Hello,

We run robotics clubs for teenagers and sell kits and finished robots to hobbyists. We'd like you to design a small humanoid robot, driven by servos, that walks, dances and acts out fights with punches and kicks. We expect to sell 200 a year. It is a mid-priced hobby product, so cost matters, but not above everything else.

It needs sixteen driven axes, including hands that open and close. Each hand must hold a toy sword of 20 g, with a handle 6 to 10 mm thick. Standing with its arms down, the robot must be no taller than 250 mm, and it must weigh no more than 750 g with its battery.

It runs from a 7.4 V rechargeable pack. Owners charge the pack outside the robot on an ordinary hobby balance charger, so they must be able to take it out with one screwdriver and without touching the electronics. We need at least eight minutes of walking on a charge. One switch must cut the power to all the motors, and a forgotten robot mustn't run its pack flat.

Moves are sent from a phone by radio, and new ones are loaded from a computer over a standard micro-USB lead, with the covers on.

It will be used indoors, on tables and smooth floors. It will fall over, often. When something breaks, the owner should be able to replace that one piece with hand tools. Please keep the mechanism visible, since that's half of what the clubs teach, but give the robot some armour so that it looks like a fighter. We'd like it white.

Regards,
Club and kit sales

---

**What sixteen axes and 750 g leave**

Each hand needs one axis to grip, and an arm that punches needs two at the shoulder and one at the elbow. That makes eight for the arms and leaves four for each leg.

I size the loads at 0.72 kg: a robot of 680 g and two swords. That is 7.1 N on one foot, or 3.5 N on each of two. The load cases are standing ready, a squat on both legs, a step or kick on one leg, and an arm held straight out with a sword. For loads that last, I allow a third of a servo's stall torque.

**A leg with four servos and a level sole**

A plain chain needs hip roll, hip pitch, knee, ankle pitch and ankle roll: five servos a leg, eighteen in all. If the ankle pitch is left out, the sole tips whenever the knee bends.

So thigh and shin are parallelograms. Two servos in the knee drive the front links, 33 and 28 mm long, and cranked rear links keep hip block, knee and ankle block parallel. The sole stays level with four servos.

The rear pivots lie 25 mm behind the front ones and 6 mm nearer to the knee. At 75° of bend the links are then 25 cos 75° + 6 sin 75° = 12 mm apart. Without the 6 mm they would be 6.5 mm apart, and the forces in them would nearly double.

**Which servo**

Standard servos weigh about 45 g. Sixteen make 720 g, which is nearly the whole allowance. Sub-micro servos give 0.08 N m, too little for a hip. I take fourteen metal-gear micro servos of 12 g, with 0.2 N m at stall, and two sub-micro ones for the hands. A third of stall is 0.067 N m.

- **Shoulder pitch:** the sword is 115 mm out, 0.02 × 9.81 × 0.115 = 0.023 N m. The arm's own 70 g, centred about 52 mm out, brings it to 0.058.
- **Shoulder roll and elbow:** about 0.035 and 0.024 N m by the same sum.
- **Grip:** a third of stall at 21 mm gives 0.027 / 0.021 = 1.3 N on the handle.
- **Hip roll, both feet down:** 3.5 N × 18 mm = 0.063 N m, if friction at the floor takes nothing.
- **Thigh, both feet down:** 3.5 N × 13 mm = 0.046 N m in the ready stance, and 0.11 at 75°. That is over a third of stall, so a deep squat is only held briefly.
- **Thigh, one foot down:** 0.09 N m in the ready stance, which is over a third too and needs a heat test, and 0.23 at 75°, which is over stall. Deep squats are made on both legs.
- **Hip roll, one foot down:** the hip carries all but its own leg, about 0.6 kg centred some 32 mm away: 0.6 × 9.81 × 0.032 = 0.19 N m. That is nearly stall, and a leg kicked far out to the side takes it over.

The last figure is the price of small servos. The gait has to keep that phase short, and side kicks have to stay low and quick. Even so, 0.19 of 0.2 N m leaves nothing for moving the body, so the two hip roll servos must be a stronger type, and the robot must have walked and kicked on them, before it goes on sale. They may cost mass, running time, larger converters and a hip block of their own. The model still has the small hip roll servos.

Balance on one foot is possible. With the standing leg leaning in by its full 12°, the hip is 22 mm outside the ankle, so the weight falls about 7 mm inside the ankle's line. The foot reaches 19 mm. The ankle then holds about 0.05 N m.

**A skeleton of flat plates**

The frame has 35 shapes of plate and 109 pieces. At 200 robots a year no mould pays for that. Printed brackets would hide the mechanism and take hours for each robot. I cut everything from 2 mm white cast acrylic with a laser. Polycarbonate is tougher, but a laser chars its edges. The price of acrylic is that it's brittle.

Cross plates have tabs in the slots of two side plates, and standoffs with M2 screws draw these together. The slots are 2.25 mm wide, since the sheet is bought to within 0.16 mm. Holes for bushes and horn hubs are reamed after cutting, because a laser's edge isn't round or square enough for 0.05 mm of play.

Hips, ankles and shoulders share one servo carrier and one pivot plate. Many screws are nylon, which is light. The steel M2 screws have a dry locking patch, because liquid thread lock crazes acrylic.

**Getting torque into a 2 mm plate**

A horn centres its plate with a 7 mm hub and turns it through one small screw, 6.5 mm out. At stall that screw takes 0.2 / 0.0065 = 31 N. In one plate that's 31 / (1.7 × 2) = 9 MPa on the thread. A second 2 mm ring behind the plate adds thread against pulling out, but takes no torque. The stronger hip servos need this worked out again. The thumb is simply two plates.

Hip, ankle and shoulder roll are also carried at the back, on turned acetal bushes in line with the output. The rear leg links turn on similar bushes, and so does the far end of each driven link. Shoulder pitch, elbow, thumb and the driven links' knee ends hang on the servo's own bearing, which saves width and leaves some play.

**Armour**

Chest, head, two rear covers, knee and forearm guards, and toe and heel caps are printed in ABS, twelve pieces in all. Their curves and hollows can't come from sheet, and the number is too small for moulds. Walls are mostly 2 mm. The robot stands on its toe and heel caps, so these wear first, and they are screwed on.

**Pack, boards and leads**

The bought pack is 55 × 30 × 14.5 mm and holds 850 mAh. It stands upright in the torso in two foam cradles, and the chest presses it home. Its window is 16.5 mm wide in the middle, for swelling with age. The chest comes off with three screws, and the pack's plug is right behind it.

A power board carries the fuse, the main switch and a cut-off that opens after about 1 s below 6.3 V. The main board has 32 servo channels, a 6 V converter of 8 A for each side, a radio module and the USB socket, which opens through the top of the back cover. A side has seven micro servos of 1 A and a hand servo of 0.3 A, so with all of them stalled it takes 7.3 A. Both boards are drawn bare: their circuits, the main switch and the USB socket aren't in the model yet.

Eight leads a side run to the back cover and are tied to a post there. The knee and ankle leads hang in a loop behind the hip, which the leg draws on as it reaches forward.

**Building and mending it**

Servos are centred and screwed into their carriers first, and horns are screwed to their plates on the bench. In each leg the knee is begun first. Hip and ankle blocks are joined to it by the rear links; then the knee is closed, and the driven links and the foot follow. The torso is built up on its rear plate, both legs are laid in, and the front plate closes it. Arms, boards, leads, rear covers, head, pack and chest follow. The frame has no glued joints, so a broken plate can be unscrewed and replaced, though one deep in a leg means opening that leg.

**Against the brief**

- **Sixteen axes, with gripping hands:** met.
- **Height under 250 mm:** met. It is 220.5 mm in the ready stance and 228 mm with straight legs.
- **Mass under 750 g:** to be weighed with the stronger hip servos. It is 680 g with the small ones, which leaves 70 g.
- **20 g sword in each hand:** met for torque if the sword balances within 0.009 / 0.2 = 0.045 m of the hand, which the buyer has to confirm. The V seat suits 6 to 10 mm handles; the hold is to be tested.
- **Walking, dancing, punches and kicks:** not met for walking and wide side kicks, and to be tested for the rest. A step runs one hip close to stall, and a wide side kick takes it over.
- **Eight minutes of walking:** to be tested. At an estimated 5 A with the small hip servos, 0.85 Ah lasts 10 minutes. The stronger ones may shorten that. The 10 minutes also take the pack's whole charge, though the robot crouches at 6.8 V; a shortfall calls for a larger pack and window.
- **Pack out with one screwdriver:** met, three screws. The boards stay covered, and the pack's XH lead fits a balance charger.
- **One switch for all motors:** not fully shown. By the supply plan it cuts the feed to both converters, and its opening is drawn, but the switch has still to be placed.
- **Pack protected when forgotten:** to be tested on the first boards.
- **Phone and micro-USB with covers on:** not fully shown. The radio module and a 12 × 9 mm opening for the plug are drawn, but the USB socket has still to be placed.
- **Tables and smooth floors:** to be tested. Hard ABS caps may slip, and would then need rubber pads.
- **Falls:** to be tested. Acrylic may crack at slots and holes, and plates that do must be widened there.
- **Single pieces replaceable with hand tools:** met for frame and armour. Servos unscrew too, but a new one's lead must be cut and crimped.
- **White, armoured, mechanism visible:** met, with white plates and shell and bare leg links.
- **Cost:** not costed. It must be priced against a target from the buyer.

Other weak spots: no axis turns the legs about the vertical, so the robot turns badly; whether that will do is still to be asked. No attitude sensor is fitted, so it walks by stored moves and can't catch a fall. The hands hang beside the hips, and the firmware has to keep them apart.

design.py (build123d, millimetres) builds the pieces and their assembly, and ends with product, the parts list, where each made piece names the folder of its shop programs. Part 1 of 3:

FILE: design.py
"""Ai.Frame: a 16-axis miniature humanoid of laser-cut acrylic plates, micro servos and a printed ABS shell."""

import math
from collections import defaultdict
from itertools import accumulate

from build123d import *


# ---------------------------------------------------------------- sheet and fasteners
T = 2  # cast acrylic sheet, within 0.16
PLAY = 0.25  # across a sheet in its slot, and between shell and plates
TAB_PLAY, TAB_LEAD_IN = 0.15, 0.5  # along a tab; the chamfer at its ends
FIT = 0.05  # of a bush or a horn's hub in its reamed hole
END_PLAY = 0.2  # on each side of a roll joint's rear plate, which the horn locates
LINK_PLAY = 0.05  # on each side of a leg link; the bushes are turned to suit the measured sheet
M2, M2_CLEAR, M2_PITCH = 2, 2.2, 0.4  # ISO metric M2
M2_AF, M2_HEAD_D, M2_HEAD_H, NUT_H = 4, 4, 1.6, 1.6  # ISO 7045 and ISO 4032
M16, M16_AF, M16_HEAD_H, M16_NUT_H = 1.6, 3.2, 1.3, 1.3  # the same in M1.6
SCREW_PLAY = M2_CLEAR - M2
PILOT, SMALL_PILOT, SMALL_CLEAR = 1.6, 1.45, 1.75  # for 2 and 1.7 mm tapping screws
NARROW, WIDE = 18, 34  # standoffs across a limb, and from front plate to rear plate
LUG_POST, SHORT_POST, WRIST_POST, NECK_POST, HAND_POST, TIE_POST = 5, 8, 10, 10, 16, 18
STUDS, POST_THREAD = {LUG_POST: 4, SHORT_POST: 6, WRIST_POST: 6, TIE_POST: 4}, 7.5  # male end of each stud; tapped depth of a long standoff
BUSH_HOLE, HUB_HOLE, AXLE_HOLE = 4, 7, 2.1  # reamed for a bush and for a horn's hub; drilled for a pivot's screw
BUSH_D, BUSH_FLANGE_D, BUSH_FLANGE, BUSH_LEAD_IN = BUSH_HOLE - FIT, 7, 1.3, 0.3
LINK_SHANK, ROLL_SHANK = T + 2 * LINK_PLAY, T + 2 * END_PLAY
LINK_BUSH_H, ROLL_BUSH_H = LINK_SHANK + BUSH_FLANGE, ROLL_SHANK + BUSH_FLANGE
POCKET_D, LUG_FLOOR = 5, 2  # a shell's pocket over a standoff, and its floor under the screw
WALL = 2  # printed shell

# ---------------------------------------------------------------- servos, measured from the ears' underside on the output axis
MICRO = dict(length=23, width=12, nose=5, down=16, ear=2.5, collar=10, screw=M2, lead=2.5)  # ES08MA II
SUB_MICRO = dict(length=20, width=8.4, nose=4.2, down=15.5, ear=2.2, collar=8, screw=M16, lead=8)  # lead: where it leaves the nose, above the case's bottom
EAR_T, EAR_TIP = 1.6, 2
CASE_TOP, GEAR_TOP, COLLAR_TOP = 4.5, 6.5, 7.7
HORN_Z = (NARROW + T) / 2 + LINK_PLAY  # inner face of the driven plate: a knee's link lies in line with its pivot
SPLINE_TOP = HORN_Z + T
SPLINE_D, SPLINE_ROOT, SPLINE_TEETH, SHAFT_FOOT = 4, 3.5, 20, 5  # the 4 mm, 20-tooth micro servo spline
WINDOW_PLAY, LEAD_NOTCH = 0.4, (1.3, 3.8)  # the notch, from the nose and across, passes the lead
HUB_D, HUB_FOOT, HORN_T, HORN_R, HORN_TIP_R, HORN_ARM = HUB_HOLE - FIT, 8.4, 2, 4, 2.8, 6.5
HORN_TOP = HORN_Z + T + HORN_T
HORN_RECESS_D, HORN_RECESS = 4.8, 0.9
ROUND_END, RING_D, RING_FLAT, ARC_W, SPACER_D = 9.7, 18.4, 8.5, 1.5, 9
STALL, HAND_STALL, SPEED = 0.2, 0.08, 600  # N m at 6 V of the ES08MA II and of the sub-micro servo; degrees a second

# ---------------------------------------------------------------- ranges from the upright stance: a servo turns 180 degrees, less where plates or shell would meet
# The servos home to the pose as drawn. The hand hangs beside the hip, so the firmware couples two limits: a hanging arm stays 15 out, or more
# behind the body, and rolls in past 0 only when it is raised 60 forward
PITCH_RANGE, ROLL_RANGE, ELBOW_RANGE, GRIP_RANGE = (-60, 120), (-45, 80), (-75, 70), (-15, 55)
HIP_RANGE, LINK_RANGE, ANKLE_RANGE = (-12, 110), (-35, 75), (-80, 70)

# ---------------------------------------------------------------- legs
HIP_X, HIP_Z, ANKLE_Z, SPLAY = 25.5, 126, 22, 10
PIVOT_Y, PIVOT_DROP = -12, 15  # front link pivot, from the roll axis
REAR_BACK, REAR_IN = 25, 6  # rear pivots: behind the front ones, and nearer to the knee
THIGH, SHIN, KNEE_PITCH = 33, 28, 20.5
KNEE_FORWARD = 13
THIGH_BEND, SHIN_BEND = (math.degrees(math.asin(KNEE_FORWARD / link)) for link in (THIGH, SHIN))
LEG = 2 * PIVOT_DROP + KNEE_PITCH + sum(math.sqrt(link**2 - KNEE_FORWARD**2) for link in (THIGH, SHIN))
CHEEK_X = NARROW / 2 + T  # outer face of a cheek
LINK_X = CHEEK_X + LINK_PLAY + T / 2  # middle of a link
PLATE_Y = WIDE / 2 + T  # outer face of a front or rear plate
CARRIER_Y = HORN_Z - WIDE / 2  # face that the ears lie on
PIVOT_PLATE_Y = WIDE / 2 - END_PLAY - NUT_H - 2 * T  # its inner face
CARRIER_TAB, PIVOT_TAB = (6, 12), (4, 8)  # middle from the roll axis, length
BLOCK_POST = (2, -8)
REAR_PIVOT = (PIVOT_Y + REAR_BACK, PIVOT_DROP + REAR_IN)
CARRIER_HALF = [(4, -10.3), (NARROW / 2, -6), (NARROW / 2, 19.5), (5, 23.3)]
PIVOT_PLATE_HALF = [(5, -7), (NARROW / 2, -3), (NARROW / 2, 12)]
CHEEK = [(-14.4, -4, 3), (-8, -11.2, 3), (9, -11.2, 3), (15.2, -5, 3), (15.2, 14, 2), (16.8, 17, 2), (16.8, 24.8, 3.5), (8, 24.8, 3), (2, 21, 3), (-11, 19.5, 3), (-15.3, 18, 2)]
LINK_END_R, REAR_END_R, REAR_W = 4.5, 4, 6
REAR_ELBOW, REAR_ELBOW_R = (14, 5), 12  # a rear link is cranked: it passes the knee servo, and its fellow in a full squat
LINK_ARCS = [(55, 145), (215, 305)]
KNEE_PIVOTS = [(REAR_BACK, -REAR_IN), (REAR_BACK, REAR_IN - KNEE_PITCH)]
KNEE_POST, KNEE_STAY = ((y, -KNEE_PITCH / 2) for y in (2, 14))  # to the knee plate; to the knee cheeks
KNEE_PLATE_X = T / 2 + HAND_POST  # its inner face
KNEE_BUSH_H = KNEE_PLATE_X - CHEEK_X
KNEE_RIB_Y, KNEE_RIB_W, KNEE_RIB_TAB, KNEE_RIB_OUT = 7, 13, 8, 8.8
KNEE_RIBS = [(KNEE_RIB_Y, KNEE_RIB_OUT), (KNEE_RIB_Y, -KNEE_PITCH - KNEE_RIB_OUT)]
GUARD_SCREWS = [(-8.5, 8), (-8.5, -KNEE_PITCH - 8)]
KNEE_TAIL = (29.5, -1.6, 4)
KNEE_CARRIER_TOP = [(-11.5, 11.8, 3), (13, 11.8, 1.5), (17, 8.6, 2), (22.5, 7, 2), KNEE_TAIL]
KNEE_PLATE_TOP = [(-9, 4, 2), (0, 11.8, 2), (13, 11.8, 2), KNEE_TAIL]
KNEE_CHEEK_TOP = [(10.5, -6.5, 2), (18.8, -6.5, 1), (20.8, KNEE_TAIL[1], 2), KNEE_TAIL]

# ---------------------------------------------------------------- feet, measured from the floor under the ankle
FOOT_W, SOLE_W, SOLE_Z, SOLE_Y = 38, 26, 2.2, (-29.5, 28)
SOLE_TOP = SOLE_Z + T
SOLE_TAB, UPRIGHT_BASE = 14, 11
BRACE_X, BRACE_TOP, BRACE_TAB = 10, 8.2, 2.4
CAP_SCREW_X, CAP_SCREW_Z, SOLE_SCREW_X, SOLE_SCREW_Y, PILOT_DEPTH = 5, 8.5, 9.5, 24.5, 7.5
ANKLE_HORN = {1: 75, -1: 33}
ANKLE_ARCS = [(108, 180), (-22, 0)]
TOE = [(-PLATE_Y, 0), (-35, 0), (-35, 4), (-30.5, 14), (-25, 17), (-PLATE_Y, 17)]
HEEL = [(PLATE_Y, 0), (33.5, 0), (33.5, 11), (29, 14.5), (24, 14.5), (PLATE_Y, 11.5)]
HEEL_WING = [(12, 0), (12, 9.5), (PLATE_Y, 11.5), (PLATE_Y, 0)]
CAP_CHAMFER, TOE_PANEL_W, GROOVE_W, GROOVE = 2.5, 28.5, 0.8, 0.8

# ---------------------------------------------------------------- torso, measured from the floor
SIDE_X, SHOULDER_Z = 29, 197  # outer face of the side plates; pitch axis
HIP_HORN = {1: -3, -1: -22}
HIP_ARCS = [(175, 255), (280, 305)]
HIP_END_R = 10.2
TORSO_FLANK = [(33.2, 119.4, 0), (39, 126.5, 2), (40, 140, 1.5), (36.3, 143.8, 1.5), (25, 144.4, 0.5), (25, 153.3, 0.5), (32.4, 158.8, 1), (32.4, 195.8, 2), (24, 195.8, 0.5)]
FRONT_HALF = [(6, 111.5, 3), (8, 119, 2), (10, 122.5, 1), (21, 122.5, 0), *TORSO_FLANK, (24, 205.5, 1), (10.5, 205.5, 1), (10.5, 199.2, 0.5)]
REAR_HALF = [(5, 111.5, 3), (7, 121, 2), (21, 121, 0), *TORSO_FLANK, (24, 207, 1)]
SIDE_PLATE = [(-WIDE / 2, 159.5, 0.5), (WIDE / 2, 159.5, 0.5), (WIDE / 2, 199, 2), (8, 208.5, 4), (-10, 213, 4), (-WIDE / 2, 202, 3)]
SIDE_TABS = [(167, 10), (190, 7)]  # middle, length
LUG, LUG_R = (32, 177.3), 3.6
CHEST_POSTS, PELVIS_POST = [(-21, 173), (21, 173)], (0, 125)
TONGUE_POST = (0, 115.5)
BATTERY, BATTERY_FOOT = (14.5, 30, 55), 129.6  # 2S pack of 703048 cells, with its leads at the top
BATTERY_TOP = BATTERY_FOOT + BATTERY[2]
BATTERY_PLAY, BATTERY_SWELL, SWELL_FROM, BATTERY_HEADROOM = 0.4, 2, 4, 1  # the window is wider between the pack's ends, where aged cells swell
LEAD_ROOM = (11, 6.6)  # over the pack, for its leads and its balance plug
BATTERY_WAY, BATTERY_WAY_Z = (12, 6.4), 153  # the supply lead's plug passes through the rear plate and the power board
INLET, INLET_FLANGE, INLET_PITCH = (13.8, 171.5), (21, 7, 3), 16  # the pack's XT30 socket, behind the chest
PITCH_WAY, PITCH_WAY_AT = (5, 9), (19.5, 186)  # for the shoulder pitch servo's lead
PAD, PAD_NOTCH, PAD_LEAD_IN = (21, 14, 10), (14, 6), 1  # a cradle, free size: the chest pushes the pack 2 into its floor
PADS_Z = (135.8, 180.2)
# cross plates between front and rear plate: x, z, slant, width, tab
HIP_BRACE = (15, 145.5, 45, 12, 9)
BATTERY_SHELVES = [(0, z, 0, 18.4, 16.6) for z in (BATTERY_FOOT - T / 2, BATTERY_TOP + LEAD_ROOM[1] + T / 2)]
HEAD_PLATE = (0, 196.2, 0, 20, 10)
HEAD_SCREWS_Y, HEAD_FLOOR = (-6.5, -0.5), 3  # the head sits on two standoffs, and is screwed on from above

# ---------------------------------------------------------------- boards, seen from behind
BOARD_T, BOARD_R = 1.6, 2
BOARD_Y = PLATE_Y + SHORT_POST
MAIN_BOARD, MAIN_Z = (50, 50), 182
MAIN_HOLES = [(x, y) for x in (-13.5, 13.5) for y in (-21.5, 21.5)]
POWER_BOARD, POWER_Z = (30, 34), 139
POWER_HOLES = [(-11.5, 13.5), (11.5, 13.5), (0, PELVIS_POST[1] - POWER_Z)]
PIN_PITCH, PIN, PIN_OUT, HEADER_ROWS, HEADER_X = 2.54, 0.64, 6, 16, 20.32  # 0.1 inch servo headers
PLUG_H, CONTACT_GRIP = 14, 0.02  # a sprung contact is that much narrower than its pin
BATTERY_VOLTS, RAIL_VOLTS, PEAK_AMPS = 7.4, 6, 10  # the amps: what the 16 servos take together in a hard move
RADIO, RADIO_CHIP, RADIO_PINS, RADIO_AT, SOCKET_H = (15.5, 30, 1.6), (13, 22, 1.8), 4, (0, 15.2), 8.5
XT30, XT30_WALL, XT30_GRIP, XT30_IN, XT30_PITCH, XT30_PIN, XT30_HOLE = (10.2, 5.2, 10.7), 0.7, 6, 6.4, 5, 2, 1.8  # Amass XT30 power plugs
BATTERY_SOCKET, RAIL_SOCKET, RAIL_PADS = (0, 3), (0, -20.5), [(8.3, 3), (12.5, 3)]
XH_PLUG, XH_PITCH, XH_Y = (9.8, 7.5, 5.7), 2.5, 5  # JST XHP-3, on the pack's balance lead
USB_OPENING, SWITCH_AT, SWITCH_OPENING = (12, 9), (8.7, -14), (9.6, 5.4)

# ---------------------------------------------------------------- leads
WIRE, LEAD_COLOURS = 1.1, ("#4a2a22", "#c8322d", "#e8a92c")  # ground, supply and pulse, side by side
FLAT_BEND, EDGE_BEND, LOOSE = 4, 5.2, 14  # radii of a lead's middle
LEAD_STEP, LEAD_LANE, LEAD_WAY_Z = 1.15, 3.8, 153.5  # two stacks of four over each header
LEG_SLACK = [(24, 50, 101, -1), (24, 50, 122, 1), (HEADER_X, 32, 131, 1)]  # a loop behind the hip, which a leg draws on as it reaches forward: x, y, z, and the way its leads stack in z
POWER_WIRE, POWER_BEND = 1.6, 5  # 20 AWG
BALANCE_WIRE, BALANCE_BEND = 1, 3  # 26 AWG
TIE_W, TIE_T, TIE_Y, TIE_HEAD, TIE_HEAD_AT = 2.5, 1, 43.6, (4, 3), (5, 3.7)
TIE_LOOP = [(0, 2.32), (-2, 1.16), (-2, -1.16), (3.3, -4.55), (6.9, -4.55), (10.55, -3.05), (10.55, 1.6)]

# ---------------------------------------------------------------- arms
SHOULDER_X = SIDE_X + HORN_Z + CHEEK_X
ROLL_DROP, ELBOW_DROP, ELBOW_Y = 27.5, 18.5, -6.5
ARM_POSE = {1: (41, 55, 27), -1: (31, 45, 24)}  # pitch back, roll out, elbow up
SHOULDER_POSTS = [(-13.5, -3), (12.5, -12)]
SHOULDER_CHEEK = [(15.7, -8, 3), (15.7, -31.5, 3), (-10, -31.5, 3), (-16.7, -7, 3), (-16.7, 0, 3)]
INNER_CHEEK_TOP = [(-5, 8, 0), (9.2, 2.6, 0)]
OUTER_CHEEK_TOP = [(-6.5, 10.2, 1), (-4.5, -5, 3)]  # open behind: the driver reaches the horn screws
ARM_HORN, ARM_ARCS = 137, [(5, 100)]
ARM_PLATE_END, ARM_TAB, TIE_SLOT = 22.5, (-16.8, 8.4), (0.5, -17, 9, 1.5)
ARM_POSTS = [(-7, -27.6), (10, -27.6)]
ARM_SIDE = [(21.2, -10.3, 2), (21.2, -27, 2), (12, -30.8, 3), (-9, -30.8, 3), (-22.5, -26.5, 3)]
ARM_CARRIER_TOP, ARM_INNER_TOP = [(-22.5, -4, 2), (-17.2, -4, 1), (-17.2, -10.3, 0.5)], [(-21.2, -10.3, 2)]

# ---------------------------------------------------------------- forearm and hand: out along the elbow axis, forward, down
FOREARM_X = CHEEK_X + HORN_Z  # inner face of the forearm link
WRIST_POSTS = [(21, 22), (17.5, 31.8)]
FOREARM = [(6.5, -7, 0), (17, 3.5, 8), (25.5, 13, 4), (25, 24, 4), (20.5, 36, 3), (5, 31.5, 6), (-7.5, 19, 10), (-9.5, 1, 0)]
ELBOW_HORN, ELBOW_ARCS = 205, [(265, 345)]
FOREARM_SLOT = ((-2.5, 12), (-1.5, 20), 2)
PAD_X = FOREARM_X - WRIST_POST  # outer face of the guard under the studs
WRIST_X, PALM_X = PAD_X - T - SHORT_POST - T / 2, -12.6
FINGER_TOP = 19  # underside of the upper finger plate
FINGER_FOOT = FINGER_TOP + HAND_POST
WRIST_SPAN, WRIST_TAB, PALM_TAB = (13.8, 33), (20, 8), (19, 6)
GRIP = (-7, 42.3)
HAND_POSTS = [(-6.3, 17.3), (4.4, 33)]
SEAT, SEAT_DEPTH, SEAT_ANGLE = (0, GRIP[1] + 21), 3, 110  # a V in both fingers, for handles of 5 to 12
SEAT_LIPS = [(SEAT[0] - SEAT_DEPTH, SEAT[1] + way * SEAT_DEPTH * math.tan(math.radians(SEAT_ANGLE / 2)), 1) for way in (1, -1)]
FINGER = [(-15.2, 13.8, 2), (3.2, 13.8, 1), (3.2, 27.5, 1), (7.6, 30, 2), (7.6, 37, 2), (2.6, 48, 3), (2.6, 57.5, 3), (5.6, 64.5, 6), (-3, 77, 6), (-9.5, 82.5, 1), (-11.5, 80, 1), (-6.5, 73.5, 4),
          SEAT_LIPS[0], (*SEAT, 1.5), SEAT_LIPS[1], (-5, 52.5, 6), (-13, 52.5, 2), (-15.2, 46, 2)]
THUMB = [(5, 2.7, 0), (1, 12, 3), (-3, 20, 5), (-3, 28, 4), (-2, 35.5, 1), (-5, 37, 1), (-8.5, 28, 5), (-8.5, 16, 6), (-5.6, -1, 0)]
THUMB_R, THUMB_HORN = 5.7, 105

# ---------------------------------------------------------------- shell
CHEST_W, CHEST_EDGE = 53, 1.2
CHEST = [(-PLATE_Y, 159), (-32, 159), (-35, 165.3), (-36, 173), (-33, 182), (-24, 198.7), (-PLATE_Y, 202.4)]
CHEST_ROOM = [(-PLATE_Y, 161), (-30.7, 161), (-33, 165.9), (-33.9, 172.8), (-31.1, 181.2), (-22.4, 197.3), (-PLATE_Y, 199.8)]
COLLAR_W, COLLAR = 21.4, [(-PLATE_Y, 199.3), (-27, 194.1), (-27, 204), (-PLATE_Y, 204)]
BELLY_HALF, BELLY_Y = [(17, 151.4), (21.3, 159.5)], -27
BREAST_W, BREAST = 20.6, [(-30, 159), (-37, 159), (-38.5, 164), (-36, 173), (-30, 173)]
TONGUE_W, TONGUE = 17.4, [(-PLATE_Y, 110.8), (-28, 110.8), (-29, 112), (-33, 150.5), (-35, 160), (-PLATE_Y, 160)]
TONGUE_ROOM = [(-PLATE_Y, 121), (-27.9, 121), (-31, 150.7), (-31, 162), (-PLATE_Y, 162)]
RIDGE_W, RIDGE = 12.6, [(-32, 150.5), (-33, 150.5), (-38.8, 160.5), (-38.5, 164), (-36, 164)]
KNOB, KNOB_R, KNOB_Y = (0, 112.3), 4, -25.5
BADGE, BADGE_R, BADGE_Y = (-19.6, 159.7), 7.4, -37.5
CHEST_LUG = [(26, 169.8, 0), (31, 170.8, 2), (36.6, 175.5, 4), (36, 181.5, 4), (30.5, 185.5, 2), (26, 187, 0)]
LUG_T, LUG_BORE, TONGUE_FLOOR, TONGUE_BORE = 9, 4.6, 3, 5.8
CHEST_RIBS_Z, CHEST_RIB_W = (141, 164), 14  # they hold the battery in
HEAD_Z = HEAD_PLATE[1] + T / 2
JAW_W, JAW = 13, [(-11, HEAD_Z), (-13, 205.5), (8, 205.5), (7, HEAD_Z)]
VISOR_W, VISOR = 15.8, [(-13, 205), (-15, 207.5), (-13, 212.5), (7, 213.5), (9, 210), (8, 205)]
VISOR_FRONT = [(JAW_W / 2, 205), (VISOR_W / 2, 207.7), (VISOR_W / 2, 214)]  # its cheeks taper to the jaw
CREST_W, CREST = 10.6, [(-12.5, 212), (-10, 220.5), (3, 220.5), (7, 212)]
BACK_HALF, BACK_Y, BACK_EDGE = [(24, 146), (28, 150), (28, 206), (24, 210)], 56, 3
BACK_LUG_T, LEAD_WAY, VENTS, VENT, VENT_PITCH = LUG_POST + LUG_FLOOR, (17.8, 46, 156), 7, (24, 2), 5
WAIST_HALF, WAIST_Y, WAIST_EDGE = [(10.3, 112), (17.5, 114.8), (17.5, 145.8)], 33.5, 1.5  # low, so that the main switch stands 3 proud
WAIST_HOOD = [(WAIST_Y - WALL, 131.5), (WAIST_Y, 131.5), (BACK_Y - 4, 137), (BACK_Y, 141), (BACK_Y, 145.8), (WAIST_Y - WALL, 145.8)]  # over the supply lead's plug
HOOD_ROOM = [(PLATE_Y, 133), (WAIST_Y - WALL, 133), (BACK_Y - 5.1, 138.8), (BACK_Y - WALL, 141.8), (BACK_Y - WALL, 145.8), (PLATE_Y, 145.8)]
WAIST_LUG, WAIST_LUG_H = (20.5, 139), 8.4
GUARD_X, GUARD_FACE_X, GUARD_SIDE_X = T / 2, 15, T / 2 + HAND_POST + T + PLAY
GUARD_FACE = [(-9.8, 15), (-12, 15), (-14.5, -1), (-14.5, -25), (-9.8, -25)]
GUARD_WIDE_X, GUARD_LIP_Y, GUARD_NIB = 21.5, KNEE_CARRIER_TOP[0][0] - PLAY, (-3, -29)  # the lip covers the carrier's front edge, and ends below in a nib
GUARD_FRONT = [(0, 15, 0), (20.2, 15, 0.8), (GUARD_WIDE_X, 0, 0), (GUARD_WIDE_X, -1.2, 0), (GUARD_FACE_X, -1.2, 0), (GUARD_FACE_X, -25, 0), (-GUARD_X, -25, 0), (-GUARD_X, -1, 0)]
GUARD_BLENDS = [[(-14.5, -1.2, 0), (-13.8, -4.2, 3), (-11.5, -5, 0), (-11.5, -1.2, 0)], [(-12.5, -16), (-14.3, -22), (-12.5, -22)]]  # from the face into each cheek
GUARD_NOTCH_TOP, GUARD_NOTCH_FOOT = -5.5, -15  # between the two cheeks
GUARD_CHEEKS = [([(14, 15, 0), (20.2, 15, 0.8), (GUARD_WIDE_X, 0, 0), (GUARD_WIDE_X, GUARD_NOTCH_TOP, 0.5), (14, GUARD_NOTCH_TOP, 0)], -11.5),
                ([(14, GUARD_NOTCH_FOOT, 0), (17, -12.8, 1), (21.2, -13, 1), (22.6, -22, 0), (22.6, -29, 0), (14, -29, 0)], -12.5)]
GUARD_BACK, GUARD_ROOM_Y, GUARD_WAY_Y, GUARD_WAY_X = 8, -9.8, -10.9, (10.3, 14.5)  # behind the face there is a way for the knee servos' leads
ROLL, ROLL_R, ROLL_X, ROLL_EDGE, GUARD_BOSS_D, GUARD_BOSS = (-11, -25.8), 5.2, 23.8, 3, 5.5, 9
CUFF_TOP, CUFF_FOOT, CUFF_LIP = 12, 38.5, 2.5
CUFF = [(-17.4, 54, 0), (-17.4, 11.5, 3), (PAD_X, 11.5, 3), (PAD_X, 27, 1), (10.2, 29, 1), (10.2, 43, 4), (5.4, 52, 0)]
CUFF_ROOM = [(3.2, 52), (3.2, 51), (8.1, 41), (8.1, 28), (PAD_X - T, 26.5), (PAD_X - T, 14.8), (7.7, 13.5), (-14.4, 13.5), (-15.4, 14.2), (-15.4, 54)]
CUFF_LIPS = [[(3.2, 15), (9.5, 15), (9.5, 42), (6, 48), (3.2, 48)], [(-17, 15), (-13.5, 15), (-13.5, 52), (-17, 52)]]
CUFF_NAPE = [(11, CUFF_TOP), (15.5, CUFF_TOP), (11, 19)]
CUFF_NOSE = [(44, CUFF_FOOT), (55, CUFF_FOOT), (55, 33)]  # the inner wall's lower corner
CUFF_BEVEL = [(PAD_X + 1, CUFF_TOP + 3), (PAD_X + 1, CUFF_TOP), (PAD_X - 2.5, CUFF_TOP)]
CUFF_INNER_BEVEL = [(CUFF[0][0], CUFF_TOP + 1.5), (CUFF[0][0], CUFF_TOP), (CUFF[0][0] + 1.5, CUFF_TOP)]
CUFF_PANEL = [(9, 29, 0), (11.2, 31, 0), (11.2, 43.3, 4), (6.5, 52, 0), (5, 52, 0), (9, 42, 0)]  # stands 1 proud of the outer wall
CUFF_PANEL_SIDE, CUFF_SLOT = [(29, 20.5), (44, 20.5), (49, 30.5), (52, 30.5), (52, 34.5), (29, 34.5)], ((42, 49.5), (CUFF_TOP + CUFF_LIP, 16.7))
ELBOW_FIN = [(15, 23, 0), (-3, 31, 3), (-5, CUFF_FOOT, 3), (15, CUFF_FOOT, 0)]
CUFF_RIDGE, CUFF_RIDGE_H = [(22, 26, 0.5), (24, 26, 0.5), (24, 37.5, 2), (14, 37.5, 0.5), (14, 35.5, 0.5), (22, 35.5, 1)], 1.2
CUFF_WINDOW, THUMB_WAY, PRONG = (49, 20.5, 30), (37, 19.5, 28), [(3.2, 50), (6, 50), (5.4, 57), (3.2, 57)]

X, Y, Z = Vector(1, 0, 0), Vector(0, 1, 0), Vector(0, 0, 1)
UP = (Align.CENTER, Align.CENTER, Align.MIN)


# ================================================================ sketch features
def outline(points):
    """A face through (x, y) or (x, y, corner radius) points."""
    if sum(a[0] * b[1] - b[0] * a[1] for a, b in zip(points, [*points[1:], points[0]])) < 0:
        points = points[::-1]
    face = Face(Wire.make_polygon([p[:2] for p in points]))
    for x, y, radius in (p for p in points if len(p) > 2 and p[2]):
        face = face.fillet_2d(radius, [face.vertices().sort_by_distance((x, y, 0))[0]])
    return face


def both_sides(half):
    return [*half, *((-p[0], *p[1:]) for p in half[::-1])]


def both_ends(top):
    """A knee outline, symmetric between the two servos."""
    return [*top, *((p[0], -KNEE_PITCH - p[1], *p[2:]) for p in top[::-1])]


def polar(radius, angle):
    return Vector(radius, 0).rotate(Axis.Z, angle)


def taper(length, big, small):
    """Two round ends on the x axis and their tangents."""
    lean = math.degrees(math.acos((big - small) / length))
    end = X * length
    a, b, c, d = polar(big, lean), polar(big, -lean), end + polar(small, -lean), end + polar(small, lean)
    return Face(Wire([Edge.make_three_point_arc(a, -X * big, b), Edge.make_line(b, c), Edge.make_three_point_arc(c, end + X * small, d), Edge.make_line(d, a)]))


def holes(diameter, *spots):
    with Locations(*spots):
        Circle(diameter / 2, mode=Mode.SUBTRACT)


def slot(at, length, angle=0):
    with Locations(at):
        Rectangle(length + TAB_PLAY, T + PLAY, rotation=angle, mode=Mode.SUBTRACT)


def tabs(at, length, across, angle=0):
    """A tab with chamfered corners on each of two opposite edges that lie `across` apart."""
    x, y = length / 2, across / 2 + T
    with Locations(at):
        add(outline(both_sides([(x - TAB_LEAD_IN, -y), (x, TAB_LEAD_IN - y), (x, y - TAB_LEAD_IN), (x - TAB_LEAD_IN, y)])), rotation=angle)


def ear_holes(servo):
    return servo["nose"] + servo["ear"], servo["nose"] - servo["length"] - servo["ear"]


def servo_window(servo, at, nose):
    """Window, lead notch and ear holes for a servo whose nose points at that angle. The notch opens into the nose's ear hole."""
    with Locations(Location(at, nose)):
        with Locations((servo["nose"] - servo["length"] / 2, 0)):
            Rectangle(servo["length"] + WINDOW_PLAY, servo["width"] + WINDOW_PLAY, mode=Mode.SUBTRACT)
        with Locations((servo["nose"], 0)):
            RectangleRounded(2 * LEAD_NOTCH[0], LEAD_NOTCH[1], 0.3, mode=Mode.SUBTRACT)
            SlotCenterToCenter(2 * servo["ear"], servo["screw"] + SCREW_PLAY, mode=Mode.SUBTRACT)
        holes(servo["screw"] + SCREW_PLAY, (ear_holes(servo)[1], 0))


def horn_seat(at, angles, arcs=()):
    """Hub hole, pilots for the arm's screw, and arc slots for other settings of the horn."""
    with Locations(at):
        Circle(HUB_HOLE / 2, mode=Mode.SUBTRACT)
        holes(SMALL_PILOT, *[polar(HORN_ARM, angle) for angle in angles])
        for start, end in arcs:
            SlotArc(Edge.make_three_point_arc(*(polar(HORN_ARM, a) for a in (start, (start + end) / 2, end))), ARC_W, mode=Mode.SUBTRACT)


def across(points, width):
    """The face of a side profile (y, z), for an extrusion of that width about x = 0."""
    return Plane.YZ.offset(-width / 2) * outline(points)


def facing(points, y):
    """A face of (x, z) points at that depth, looking forward."""
    return Plane.XZ.offset(-y) * outline(points)


def bore(diameter, start, way, depth, mode=Mode.SUBTRACT):
    with Locations(Plane(origin=start, z_dir=way)):
        Cylinder(diameter / 2, depth, align=UP, mode=mode)


def block(xs, ys, zs, mode=Mode.ADD):
    with Locations(tuple(sum(span) / 2 for span in (xs, ys, zs))):
        Box(*(abs(b - a) for a, b in (xs, ys, zs)), mode=mode)


def stud_seat(at, way):
    """Pocket and screw hole of a cover's lug, over a stud on the front (way -1) or rear plate."""
    start = (at[0], way * PLATE_Y, at[1])
    bore(POCKET_D, start, Y * way, LUG_POST)
    bore(M2_CLEAR + PLAY, start, Y * way, LUG_POST + LUG_FLOOR)


# ================================================================ torso plates
def torso_slots():
    for side in (1, -1):
        for z, length in SIDE_TABS:
            slot((side * (SIDE_X - T / 2), z), length, 90)
        x, z, slant, _, tab = HIP_BRACE
        slot((side * x, z), tab, side * slant)
        holes(M2_CLEAR, (side * LUG[0], LUG[1]))
    for x, z, slant, _, tab in (*BATTERY_SHELVES, HEAD_PLATE):
        slot((x, z), tab, slant)
    holes(M2_CLEAR, *CHEST_POSTS, PELVIS_POST, TONGUE_POST)


def torso_blank(half):
    add(outline(both_sides(half)))
    with Locations((HIP_X, HIP_Z), (-HIP_X, HIP_Z)):
        Circle(HIP_END_R)
    with Locations(LUG, (-LUG[0], LUG[1])):
        Circle(LUG_R)


def battery_window():
    end, middle, leads = (BATTERY[0] + BATTERY_PLAY) / 2, (BATTERY[0] + BATTERY_SWELL) / 2, LEAD_ROOM[0] / 2
    top = BATTERY_TOP + BATTERY_HEADROOM
    return outline(both_sides([(end, BATTERY_FOOT), (middle, BATTERY_FOOT + SWELL_FROM), (middle, top - SWELL_FROM), (end, top), (leads, top, 1), (leads, BATTERY_TOP + LEAD_ROOM[1])]))


def inlet_screws():
    return [(INLET[0], INLET[1] + way * INLET_PITCH / 2) for way in (1, -1)]


def make_front_plate():
    with BuildPart() as plate:
        with BuildSketch():
            torso_blank(FRONT_HALF)
            torso_slots()
            for side, angle in HIP_HORN.items():
                horn_seat((side * HIP_X, HIP_Z), [angle], HIP_ARCS)
            add(battery_window(), mode=Mode.SUBTRACT)  # the battery slides in here
            with Locations(INLET):
                add(xt30_section(-PLAY / 2), rotation=90, mode=Mode.SUBTRACT)
            holes(M2_CLEAR, *inlet_screws())
        extrude(amount=T)
    return plate.part


def board_studs():
    return [(-x, MAIN_Z + z) for x, z in MAIN_HOLES], [(-x, POWER_Z + z) for x, z in POWER_HOLES]


def make_rear_plate():
    with BuildPart() as plate:
        with BuildSketch():
            torso_blank(REAR_HALF)
            torso_slots()
            holes(BUSH_HOLE, (HIP_X, HIP_Z), (-HIP_X, HIP_Z))
            holes(M2_CLEAR, *board_studs()[0], *board_studs()[1][:2])
            holes(M2_CLEAR, WAIST_LUG, (-WAIST_LUG[0], WAIST_LUG[1]))
            with Locations((0, BATTERY_WAY_Z)):
                RectangleRounded(*BATTERY_WAY, 1, mode=Mode.SUBTRACT)
            with Locations(PITCH_WAY_AT, (-PITCH_WAY_AT[0], PITCH_WAY_AT[1])):
                RectangleRounded(*PITCH_WAY, 2, mode=Mode.SUBTRACT)
        extrude(amount=T)
    return plate.part


def make_side_plate():
    with BuildPart() as plate:
        with BuildSketch():
            add(outline(SIDE_PLATE))
            for z, length in SIDE_TABS:
                tabs((0, z), length, WIDE, 90)
            servo_window(MICRO, (0, SHOULDER_Z), 90)
        extrude(amount=T)
    return plate.part


def cross_plate(width, tab, screws=()):
    with BuildPart() as plate:
        with BuildSketch():
            Rectangle(width, WIDE)
            tabs((0, 0), tab, WIDE)
            for y in screws:
                holes(M2_CLEAR, (0, y))
        extrude(amount=T)
    return plate.part


def make_hip_brace():
    return cross_plate(*HIP_BRACE[3:])


def make_battery_shelf():
    return cross_plate(*BATTERY_SHELVES[0][3:])


def make_head_plate():
    return cross_plate(*HEAD_PLATE[3:], HEAD_SCREWS_Y)


# ================================================================ roll blocks: hips, ankles and shoulders share carrier and pivot plate
def make_servo_carrier():
    with BuildPart() as plate:
        with BuildSketch():
            add(outline(both_sides([(*p, 1) for p in CARRIER_HALF])))
            tabs((0, CARRIER_TAB[0]), CARRIER_TAB[1], NARROW, 90)
            servo_window(MICRO, (0, 0), -90)
        extrude(amount=T)
    return plate.part


def make_pivot_plate():
    with BuildPart() as plate:
        with BuildSketch():
            add(outline(both_sides([(*p, 1) for p in PIVOT_PLATE_HALF])))
            tabs((0, PIVOT_TAB[0]), PIVOT_TAB[1], NARROW, 90)
            holes(M2_CLEAR, (0, 0))
        extrude(amount=T)
    return plate.part


def make_pivot_spacer():
    with BuildPart() as plate:
        with BuildSketch():
            Circle(SPACER_D / 2)
            holes(M2_CLEAR, (0, 0))
        extrude(amount=T)
    return plate.part


def make_backing_ring():  # doubles the thread of the horn's arm screw
    with BuildPart() as plate:
        with BuildSketch():
            Circle(RING_D / 2)
            split(bisect_by=Plane.YZ.offset(-RING_FLAT))  # the flat clocks its pilot
            horn_seat((0, 0), [0])
        extrude(amount=T)
    return plate.part


def block_slots(axis):
    slot((CARRIER_Y + T / 2, axis + CARRIER_TAB[0]), CARRIER_TAB[1], 90)
    slot((PIVOT_PLATE_Y + T / 2, axis + PIVOT_TAB[0]), PIVOT_TAB[1], 90)


def make_leg_cheek():
    with BuildPart() as plate:
        with BuildSketch():
            add(outline(CHEEK))
            block_slots(0)
            holes(M2_CLEAR, BLOCK_POST)
            holes(AXLE_HOLE, (PIVOT_Y, PIVOT_DROP), REAR_PIVOT)
        extrude(amount=T)
    return plate.part


def flanged_bush(shank, height):
    """Its screw clamps it to a cheek or nut, and the plate turns on the shank."""
    with BuildPart() as bush:
        Cylinder(BUSH_D / 2, shank, align=UP)
        chamfer(bush.edges().sort_by(Axis.Z)[0], BUSH_LEAD_IN)
        with Locations((0, 0, shank)):
            Cylinder(BUSH_FLANGE_D / 2, height - shank, align=UP)
        bore(AXLE_HOLE, (0, 0, 0), Z, height)
    return bush.part


def make_pivot_bush():
    return flanged_bush(LINK_SHANK, LINK_BUSH_H)


def make_knee_bush():  # its flange reaches the knee plate
    return flanged_bush(LINK_SHANK, KNEE_BUSH_H)


def make_roll_bush():
    return flanged_bush(ROLL_SHANK, ROLL_BUSH_H)


# ================================================================ thigh, knee, shin and foot
def driven_link(length):
    with BuildPart() as plate:
        with BuildSketch():
            add(taper(length, ROUND_END, LINK_END_R))
            horn_seat((0, 0), [180], LINK_ARCS)
            holes(BUSH_HOLE, (length, 0))
        extrude(amount=T)
    return plate.part


def make_thigh_link():
    return driven_link(THIGH)


def make_shin_link():
    return driven_link(SHIN)


def rear_link(length):
    with BuildPart() as plate:
        with BuildSketch():
            with BuildLine(mode=Mode.PRIVATE) as middle:
                FilletPolyline((0, 0), REAR_ELBOW, (length, 0), radius=REAR_ELBOW_R)
            SlotArc(middle.wire(), REAR_W)
            with Locations((0, 0), (length, 0)):
                Circle(REAR_END_R)
            holes(BUSH_HOLE, (0, 0), (length, 0))
        extrude(amount=T)
    return plate.part


def make_rear_thigh_link():
    return rear_link(THIGH)


def make_rear_shin_link():
    return rear_link(SHIN)


def make_knee_carrier():
    with BuildPart() as plate:
        with BuildSketch():
            add(outline(both_ends(KNEE_CARRIER_TOP)))
            for z in (0, -KNEE_PITCH):
                servo_window(MICRO, (0, z), 180)
            for at in KNEE_RIBS:
                slot(at, KNEE_RIB_TAB)
            holes(M2_CLEAR, *KNEE_PIVOTS, KNEE_POST, KNEE_STAY, *GUARD_SCREWS)
        extrude(amount=T)
    return plate.part


def make_knee_plate():
    with BuildPart() as plate:
        with BuildSketch():
            add(outline(both_ends(KNEE_PLATE_TOP)))
            for at in KNEE_RIBS:
                slot(at, KNEE_RIB_TAB)
            holes(M2_CLEAR, *KNEE_PIVOTS, KNEE_POST)
        extrude(amount=T)
    return plate.part


def make_knee_cheek():  # ties a side's two rear pivots together, and is their links' thrust face
    with BuildPart() as plate:
        with BuildSketch():
            add(outline(both_ends(KNEE_CHEEK_TOP)))
            holes(AXLE_HOLE, *KNEE_PIVOTS)
            holes(M2_CLEAR, KNEE_STAY)
        extrude(amount=T)
    return plate.part


def make_knee_rib():
    with BuildPart() as plate:
        with BuildSketch():
            Rectangle(KNEE_RIB_W, HAND_POST)
            tabs((0, 0), KNEE_RIB_TAB, HAND_POST)
        extrude(amount=T)
    return plate.part


def upright_blank():
    add(outline(both_sides([(SOLE_TAB / 2, SOLE_Z), (SOLE_TAB / 2, SOLE_TOP), (SOLE_W / 2, SOLE_TOP), (SOLE_W / 2, UPRIGHT_BASE - 1, 1), (ROUND_END, UPRIGHT_BASE + 1, 1), (ROUND_END, ANKLE_Z)])))
    with Locations((0, ANKLE_Z)):
        Circle(ROUND_END)
    for side in (1, -1):
        slot((side * BRACE_X, BRACE_TOP - BRACE_TAB / 2), BRACE_TAB, 90)
        holes(M2_CLEAR, (side * CAP_SCREW_X, CAP_SCREW_Z))


def make_front_upright():
    with BuildPart() as plate:
        with BuildSketch():
            upright_blank()
            horn_seat((0, ANKLE_Z), ANKLE_HORN.values(), ANKLE_ARCS)
        extrude(amount=T)
    return plate.part


def make_rear_upright():
    with BuildPart() as plate:
        with BuildSketch():
            upright_blank()
            holes(BUSH_HOLE, (0, ANKLE_Z))
        extrude(amount=T)
    return plate.part


def make_foot_brace():
    with BuildPart() as plate:
        with BuildSketch():
            with Locations((0, (SOLE_TOP + BRACE_TOP) / 2)):
                Rectangle(WIDE, BRACE_TOP - SOLE_TOP)
            tabs((0, BRACE_TOP - BRACE_TAB / 2), BRACE_TAB, WIDE, 90)
        extrude(amount=T)
    return plate.part


def make_sole():
    with BuildPart() as plate:
        with BuildSketch():
            with Locations((0, sum(SOLE_Y) / 2)):
                RectangleRounded(SOLE_W, SOLE_Y[1] - SOLE_Y[0], 2)
            for way in (1, -1):
                slot((0, way * (WIDE + T) / 2), SOLE_TAB)
                holes(M2_CLEAR, (SOLE_SCREW_X, way * SOLE_SCREW_Y), (-SOLE_SCREW_X, way * SOLE_SCREW_Y))
        extrude(amount=T)
    return plate.part


# ================================================================ shoulder, upper arm and hand
def shoulder_blank(top):
    add(outline(SHOULDER_CHEEK + top))
    block_slots(-ROLL_DROP)
    holes(M2_CLEAR, *SHOULDER_POSTS)


def make_shoulder_inner_cheek():
    with BuildPart() as plate:
        with BuildSketch():
            Circle(ROUND_END)
            shoulder_blank(INNER_CHEEK_TOP)
            horn_seat((0, 0), [0])
        extrude(amount=T)
    return plate.part


def make_shoulder_outer_cheek():
    with BuildPart() as plate:
        with BuildSketch():
            shoulder_blank(OUTER_CHEEK_TOP)
        extrude(amount=T)
    return plate.part


def arm_blank():
    add(outline(both_sides([(NARROW / 2, -ARM_PLATE_END, 1), (NARROW / 2, 0)])))
    Circle(ROUND_END)
    tabs((0, ARM_TAB[0]), ARM_TAB[1], NARROW, 90)
    with Locations(TIE_SLOT[:2]):
        Rectangle(*TIE_SLOT[2:], mode=Mode.SUBTRACT)


def make_arm_front_plate():
    with BuildPart() as plate:
        with BuildSketch():
            arm_blank()
            horn_seat((0, 0), [ARM_HORN], ARM_ARCS)
        extrude(amount=T)
    return plate.part


def make_arm_rear_plate():
    with BuildPart() as plate:
        with BuildSketch():
            arm_blank()
            holes(BUSH_HOLE, (0, 0))
        extrude(amount=T)
    return plate.part


def arm_side_blank(top):
    add(outline(ARM_SIDE + top))
    for way in (1, -1):
        slot((way * (WIDE + T) / 2, ARM_TAB[0]), ARM_TAB[1], 90)
    holes(M2_CLEAR, *ARM_POSTS)


def make_elbow_carrier():
    with BuildPart() as plate:
        with BuildSketch():
            arm_side_blank(ARM_CARRIER_TOP)
            servo_window(MICRO, (ELBOW_Y, -ELBOW_DROP), 180)
        extrude(amount=T)
    return plate.part


def make_arm_inner_plate():
    with BuildPart() as plate:
        with BuildSketch():
            arm_side_blank(ARM_INNER_TOP)
        extrude(amount=T)
    return plate.part


def make_forearm_link():
    with BuildPart() as plate:
        with BuildSketch():
            add(outline(FOREARM))
            Circle(ROUND_END)
            horn_seat((0, 0), [ELBOW_HORN], ELBOW_ARCS)
            holes(M2_CLEAR, *WRIST_POSTS)
            start, end, width = FOREARM_SLOT
            SlotCenterPoint((Vector(start) + Vector(end)) / 2, end, width, mode=Mode.SUBTRACT)
        extrude(amount=T)
    return plate.part


def hand_wall(tab, screws=()):
    with BuildPart() as plate:
        with BuildSketch():
            with Locations((sum(WRIST_SPAN) / 2, FINGER_TOP + HAND_POST / 2)):
                Rectangle(WRIST_SPAN[1] - WRIST_SPAN[0], HAND_POST)
            tabs((tab[0], FINGER_TOP + HAND_POST / 2), tab[1], HAND_POST)
            for at in screws:
                holes(M2_CLEAR, at)
        extrude(amount=T)
    return plate.part


def make_wrist_plate():
    return hand_wall(WRIST_TAB, WRIST_POSTS)


def make_palm_plate():
    return hand_wall(PALM_TAB)


def finger_blank():
    add(outline(FINGER))
    for x, (middle, length) in ((WRIST_X, WRIST_TAB), (PALM_X, PALM_TAB)):
        slot((x, middle), length, 90)
    holes(M2_CLEAR, *HAND_POSTS)


def make_upper_finger():
    with BuildPart() as plate:
        with BuildSketch():
            finger_blank()
        extrude(amount=T)
    return plate.part


def make_lower_finger():
    with BuildPart() as plate:
        with BuildSketch():
            finger_blank()
            servo_window(SUB_MICRO, GRIP, 90)
        extrude(amount=T)
    return plate.part


def make_thumb():
    with BuildPart() as plate:
        with BuildSketch():
            add(outline(THUMB))
            Circle(THUMB_R)
            horn_seat((0, 0), [THUMB_HORN])
        extrude(amount=T)
    return plate.part


def make_battery_pad():
    with BuildPart() as pad:
        with BuildSketch():
            inner, floor = PAD_NOTCH[0] / 2, PAD[1] - PAD_NOTCH[1]
            add(outline(both_sides([(PAD[0] / 2, 0, 0.5), (PAD[0] / 2, PAD[1], 1), (inner + PAD_LEAD_IN, PAD[1], 0), (inner, PAD[1] - 2 * PAD_LEAD_IN, 0), (inner, floor, 1)])))
        extrude(amount=PAD[2])
    return pad.part

# ================================================================ printed shell
def make_chest():
    with BuildPart() as chest:
        extrude(across(CHEST, CHEST_W), CHEST_W, X)
        sides = chest.faces().filter_by(Axis.X).edges()
        chamfer([e for e in sides if e.center().Y < -PLATE_Y - 1], CHEST_EDGE)
        extrude(facing(both_sides(BELLY_HALF), -PLATE_Y), -PLATE_Y - BELLY_Y, -Y)
        for points, width, ahead in ((BREAST, BREAST_W, -35), (TONGUE, TONGUE_W, BELLY_Y), (RIDGE, RIDGE_W, -35)):  # the side edges ahead of this are chamfered
            with BuildPart() as step:
                extrude(across(points, width), width, X)
                rim = step.faces().filter_by(Axis.X).edges()
                chamfer([e for e in rim if e.center().Y < ahead or e.center().Z < KNOB[1]], CHEST_EDGE / 2)
        bore(2 * KNOB_R, (KNOB[0], -PLATE_Y, KNOB[1]), -Y, -PLATE_Y - KNOB_Y, Mode.ADD)
        with BuildPart() as badge:
            bore(2 * BADGE_R, (BADGE[0], -PLATE_Y, BADGE[1]), -Y, -PLATE_Y - BADGE_Y, Mode.ADD)
            fillet(badge.edges().sort_by(Axis.Y)[0], CHEST_EDGE)
        for side in (1, -1):
            extrude(facing([(side * x, z, r) for x, z, r in CHEST_LUG], -PLATE_Y), LUG_T, -Y)
        with BuildPart(mode=Mode.SUBTRACT):  # the room inside, less the collar's floor and two ribs
            extrude(across(CHEST_ROOM, CHEST_W - 2 * WALL), CHEST_W - 2 * WALL, X)
            extrude(across(TONGUE_ROOM, TONGUE_W - 2 * WALL), TONGUE_W - 2 * WALL, X)
            extrude(across([(y, z - 1.3 * WALL) for y, z in COLLAR], COLLAR_W + 2 * WALL), COLLAR_W + 2 * WALL, X, mode=Mode.SUBTRACT)
            for z in CHEST_RIBS_Z:
                block((-CHEST_RIB_W / 2, CHEST_RIB_W / 2), (BADGE_Y, -PLATE_Y), (z, z + WALL), Mode.SUBTRACT)
        extrude(across(COLLAR, COLLAR_W), COLLAR_W, X, mode=Mode.SUBTRACT)
        for x in (LUG[0], -LUG[0]):
            stud_seat((x, LUG[1]), -1)
            bore(LUG_BORE, (x, -PLATE_Y - LUG_POST - LUG_FLOOR, LUG[1]), -Y, LUG_T)
        bore(M2_CLEAR + PLAY, (TONGUE_POST[0], -PLATE_Y, TONGUE_POST[1]), -Y, TONGUE_FLOOR)
        bore(TONGUE_BORE, (TONGUE_POST[0], -PLATE_Y - TONGUE_FLOOR, TONGUE_POST[1]), -Y, LUG_T)
    return chest.part


def make_head():
    with BuildPart() as head:
        for points, width in ((JAW, JAW_W), (VISOR, VISOR_W), (CREST, CREST_W)):
            with BuildPart() as step:
                extrude(across(points, width), width, X)
                chamfer([e for e in step.faces().filter_by(Axis.X).edges() if e.center().Z > HEAD_Z + 1], 0.7)
                if points is VISOR:
                    extrude(facing(both_sides(VISOR_FRONT), 0), PLATE_Y, both=True, mode=Mode.INTERSECT)
        for y in HEAD_SCREWS_Y:
            bore(POCKET_D, (0, y, HEAD_Z), Z, NECK_POST)
            bore(M2_CLEAR + PLAY, (0, y, HEAD_Z + NECK_POST), Z, HEAD_FLOOR)
            bore(LUG_BORE, (0, y, HEAD_Z + NECK_POST + HEAD_FLOOR), Z, 2 * NECK_POST)
    return head.part


def make_back_cover():
    low, half, room = BACK_HALF[0][1], BACK_HALF[1][0], WAIST_HALF[-1][0] - WALL
    with BuildPart() as cover:
        extrude(facing(both_sides(BACK_HALF), PLATE_Y), BACK_Y - PLATE_Y, Y)
        chamfer(cover.faces().sort_by(Axis.Y)[-1].edges(), BACK_EDGE)
        offset(amount=-WALL, openings=cover.faces().sort_by(Axis.Y)[0], kind=Kind.INTERSECTION)
        for side in (1, -1):
            extrude(facing([(side * x, z, r) for x, z, r in [(half - 1, CHEST_LUG[0][1], 0), *CHEST_LUG[1:-1], (half - 1, CHEST_LUG[-1][1], 0)]], PLATE_Y), BACK_LUG_T, Y)
            stud_seat((side * LUG[0], LUG[1]), 1)
            block((side * LEAD_WAY[0], side * half), (PLATE_Y, LEAD_WAY[1]), (low, LEAD_WAY[2]), Mode.SUBTRACT)  # the servo leads come in here
        block((-LEAD_WAY[0], LEAD_WAY[0]), (PLATE_Y, LEAD_WAY[1]), (low, low + WALL), Mode.SUBTRACT)  # open toward the waist cover
        block((-room, room), (PLATE_Y, BACK_Y - WALL), (low, low + 2 * WALL), Mode.SUBTRACT)
        with Locations((0, BOARD_Y + BOARD_T + 1.3, BACK_HALF[-1][1])):
            Box(*USB_OPENING, 4 * WALL, mode=Mode.SUBTRACT)  # takes a micro-USB B plug's body
        with BuildSketch(Plane.XZ.offset(-BACK_Y)):
            with Locations((0, MAIN_Z)), GridLocations(0, VENT_PITCH, 1, VENTS):
                SlotOverall(*VENT)
        extrude(amount=WALL, mode=Mode.SUBTRACT)
    return cover.part


def make_waist_cover():
    with BuildPart() as cover:
        extrude(facing(both_sides(WAIST_HALF), PLATE_Y), WAIST_Y - PLATE_Y, Y)
        chamfer(cover.faces().sort_by(Axis.Y)[-1].edges().sort_by(Axis.Z)[:-1], WAIST_EDGE)
        room = WAIST_HALF[-1][0] - WALL
        extrude(across(WAIST_HOOD, 2 * (room + WALL)), 2 * (room + WALL), X)
        extrude(across(HOOD_ROOM, 2 * room), 2 * room, X, mode=Mode.SUBTRACT)
        block((-room, room), (PLATE_Y, WAIST_Y - WALL), (POWER_Z - POWER_BOARD[1] / 2 - 0.5, WAIST_HALF[-1][1]), Mode.SUBTRACT)
        for side in (1, -1):
            with BuildSketch(Plane.XZ.offset(-PLATE_Y)):  # lugs
                with Locations((side * WAIST_LUG[0], WAIST_LUG[1])):
                    RectangleRounded(2 * (WAIST_LUG[0] - room), WAIST_LUG_H, 1.5)
            extrude(amount=-BACK_LUG_T)
            stud_seat((side * WAIST_LUG[0], WAIST_LUG[1]), 1)
        bore(LUG_BORE, (TONGUE_POST[0], PLATE_Y, TONGUE_POST[1]), Y, M2_HEAD_H + 2 * PLAY)  # over the tongue post's screw
        with Locations((-SWITCH_AT[0], WAIST_Y, POWER_Z + SWITCH_AT[1])):
            Box(SWITCH_OPENING[0], 4 * WALL, SWITCH_OPENING[1], mode=Mode.SUBTRACT)  # the main switch, which slides sideways
    return cover.part


def make_left_knee_guard():
    with BuildPart() as guard:
        extrude(Plane.YZ.offset(-GUARD_X) * outline(GUARD_FACE), ROLL_X, X)
        extrude(facing(GUARD_FRONT, 0), ROLL_X, -Y, mode=Mode.INTERSECT)  # wide above the knee axis, narrow below
        for points, front in GUARD_CHEEKS:
            extrude(facing(points, front), GUARD_BACK - front, Y)
        for points in GUARD_BLENDS:
            extrude(Plane.YZ.offset(GUARD_FACE_X) * outline(points), GUARD_WIDE_X - GUARD_FACE_X, X)
        with BuildPart() as roll:
            bore(2 * ROLL_R, (GUARD_NIB[0], *ROLL), X, ROLL_X - GUARD_NIB[0], Mode.ADD)
            fillet(roll.edges().sort_by(Axis.X)[-1], ROLL_EDGE)
            block((GUARD_NIB[0], -GUARD_X), (ROLL[0] - ROLL_R, 0), (GUARD_NIB[1], 0), Mode.SUBTRACT)
        block((GUARD_NIB[0], GUARD_X), (GUARD_LIP_Y, 0), (-2 * KNEE_PITCH, KNEE_PITCH), Mode.SUBTRACT)
        block((GUARD_X, GUARD_SIDE_X), (GUARD_ROOM_Y, GUARD_BACK), (-2 * KNEE_PITCH, KNEE_PITCH), Mode.SUBTRACT)
        block(GUARD_WAY_X, (GUARD_WAY_Y, GUARD_ROOM_Y), (-KNEE_PITCH, KNEE_PITCH), Mode.SUBTRACT)
        block((GUARD_WAY_X[0], GUARD_FACE_X), (GUARD_WAY_Y, GUARD_ROOM_Y), (GUARD_NOTCH_FOOT, GUARD_NOTCH_TOP), Mode.SUBTRACT)  # the way is open toward the notch
        for y, z in GUARD_SCREWS:
            block((GUARD_X, GUARD_X + GUARD_BOSS), (GUARD_ROOM_Y - 1, y), (z - GUARD_BOSS_D / 2, z + GUARD_BOSS_D / 2))
            bore(GUARD_BOSS_D, (GUARD_X, y, z), X, GUARD_BOSS, Mode.ADD)
            bore(PILOT, (GUARD_X, y, z), X, PILOT_DEPTH)
    return guard.part


def make_right_knee_guard():
    with BuildPart() as guard:
        add(mirror(make_left_knee_guard(), Plane.YZ, mode=Mode.PRIVATE))
    return guard.part


def make_left_forearm_guard():
    """x out along the elbow axis, y forward, z down."""
    with BuildPart() as guard:
        extrude(Plane.XY.offset(CUFF_TOP) * outline(CUFF + CUFF_ROOM), CUFF_FOOT - CUFF_TOP, Z)
        for lip in CUFF_LIPS:
            extrude(Plane.XY.offset(CUFF_TOP) * outline(lip), CUFF_LIP, Z)
        for z in (CUFF_TOP, CUFF_FOOT - CUFF_LIP):
            extrude(Plane.XY.offset(z) * outline(PRONG), CUFF_LIP, Z)
        with BuildPart():
            extrude(Plane.XY.offset(CUFF_TOP) * outline(CUFF_PANEL), CUFF_FOOT - CUFF_TOP, Z)
            extrude(Plane.YZ * outline(CUFF_PANEL_SIDE), FOREARM_X, X, mode=Mode.INTERSECT)  # its front edge slants
        block((0, PAD_X), *CUFF_SLOT, Mode.SUBTRACT)
        extrude(across(CUFF_NAPE, 2 * FOREARM_X), 2 * FOREARM_X, X, mode=Mode.SUBTRACT)  # passes the upper arm
        block((0, PAD_X), (CUFF_WINDOW[0], 60), CUFF_WINDOW[1:], Mode.SUBTRACT)
        block((-FOREARM_X, 0), (THUMB_WAY[0], 60), THUMB_WAY[1:], Mode.SUBTRACT)
        extrude(Plane.YZ * outline(CUFF_NOSE), FOREARM_X, -X, mode=Mode.SUBTRACT)
        for bevel in (CUFF_BEVEL, CUFF_INNER_BEVEL):
            extrude(facing(bevel, 0), 60, Y, mode=Mode.SUBTRACT)
        extrude(Plane.YZ.offset(PAD_X) * outline(ELBOW_FIN), WALL, -X)
        extrude(Plane.YZ.offset(PAD_X) * outline(CUFF_RIDGE), CUFF_RIDGE_H, X)
        for at in WRIST_POSTS:
            bore(M2_CLEAR + PLAY, (PAD_X, *at), -X, T)
    return guard.part


def make_right_forearm_guard():
    with BuildPart() as guard:
        add(mirror(make_left_forearm_guard(), Plane.YZ, mode=Mode.PRIVATE))
    return guard.part


def foot_cap(profile, way, sole_end):
    """A cap over the sole's end; way is -1 at the toe."""
    top = max(z for _, z in profile)
    with BuildPart() as cap:
        extrude(across(profile, FOOT_W), FOOT_W, X)
        rim = [e for e in cap.faces().filter_by(Axis.X).edges() if e.center().Z > 1 and abs(e.center().Y) > PLATE_Y + 1]
        chamfer(rim, CAP_CHAMFER)
        end = sole_end + way * PLAY
        rebate = [(way * PLATE_Y, 0), (way * PLATE_Y, SOLE_TOP), (end, SOLE_TOP), (end + way * SOLE_TOP, 0)]
        extrude(across(rebate, SOLE_W + 2 * PLAY), SOLE_W + 2 * PLAY, X, mode=Mode.SUBTRACT)
        for side in (1, -1):
            bore(PILOT, (side * CAP_SCREW_X, way * PLATE_Y, CAP_SCREW_Z), Y * way, PILOT_DEPTH)
            bore(PILOT, (side * SOLE_SCREW_X, way * SOLE_SCREW_Y, SOLE_TOP), Z, PILOT_DEPTH)
    return cap.part


def make_toe_cap():
    with BuildPart() as cap:
        add(foot_cap(TOE, -1, SOLE_Y[0]))
        skin = [*TOE[1:], *((y + GROOVE * (z < 17), z - GROOVE * (z > 5)) for y, z in TOE[:0:-1])]
        extrude(across(skin, GROOVE_W), GROOVE_W, X, mode=Mode.SUBTRACT)  # centre line
        (y0, z0), (y1, z1) = TOE[2:4]
        slope = Plane(origin=(0, (y0 + y1) / 2, (z0 + z1) / 2), x_dir=X, z_dir=(0, z0 - z1, y1 - y0))
        with BuildSketch(slope):
            Rectangle(TOE_PANEL_W, math.hypot(y1 - y0, z1 - z0) + 4)  # sunk front panel
        extrude(amount=-GROOVE / 2, mode=Mode.SUBTRACT)
    return cap.part


def make_heel_cap():
    with BuildPart() as cap:
        add(foot_cap(HEEL, 1, SOLE_Y[1]))
        for side in (1, -1):
            extrude(Plane.YZ.offset(side * (SOLE_W / 2 + PLAY)) * outline(HEEL_WING), (FOOT_W - SOLE_W) / 2 - PLAY - 0.5, X * side)
    return cap.part
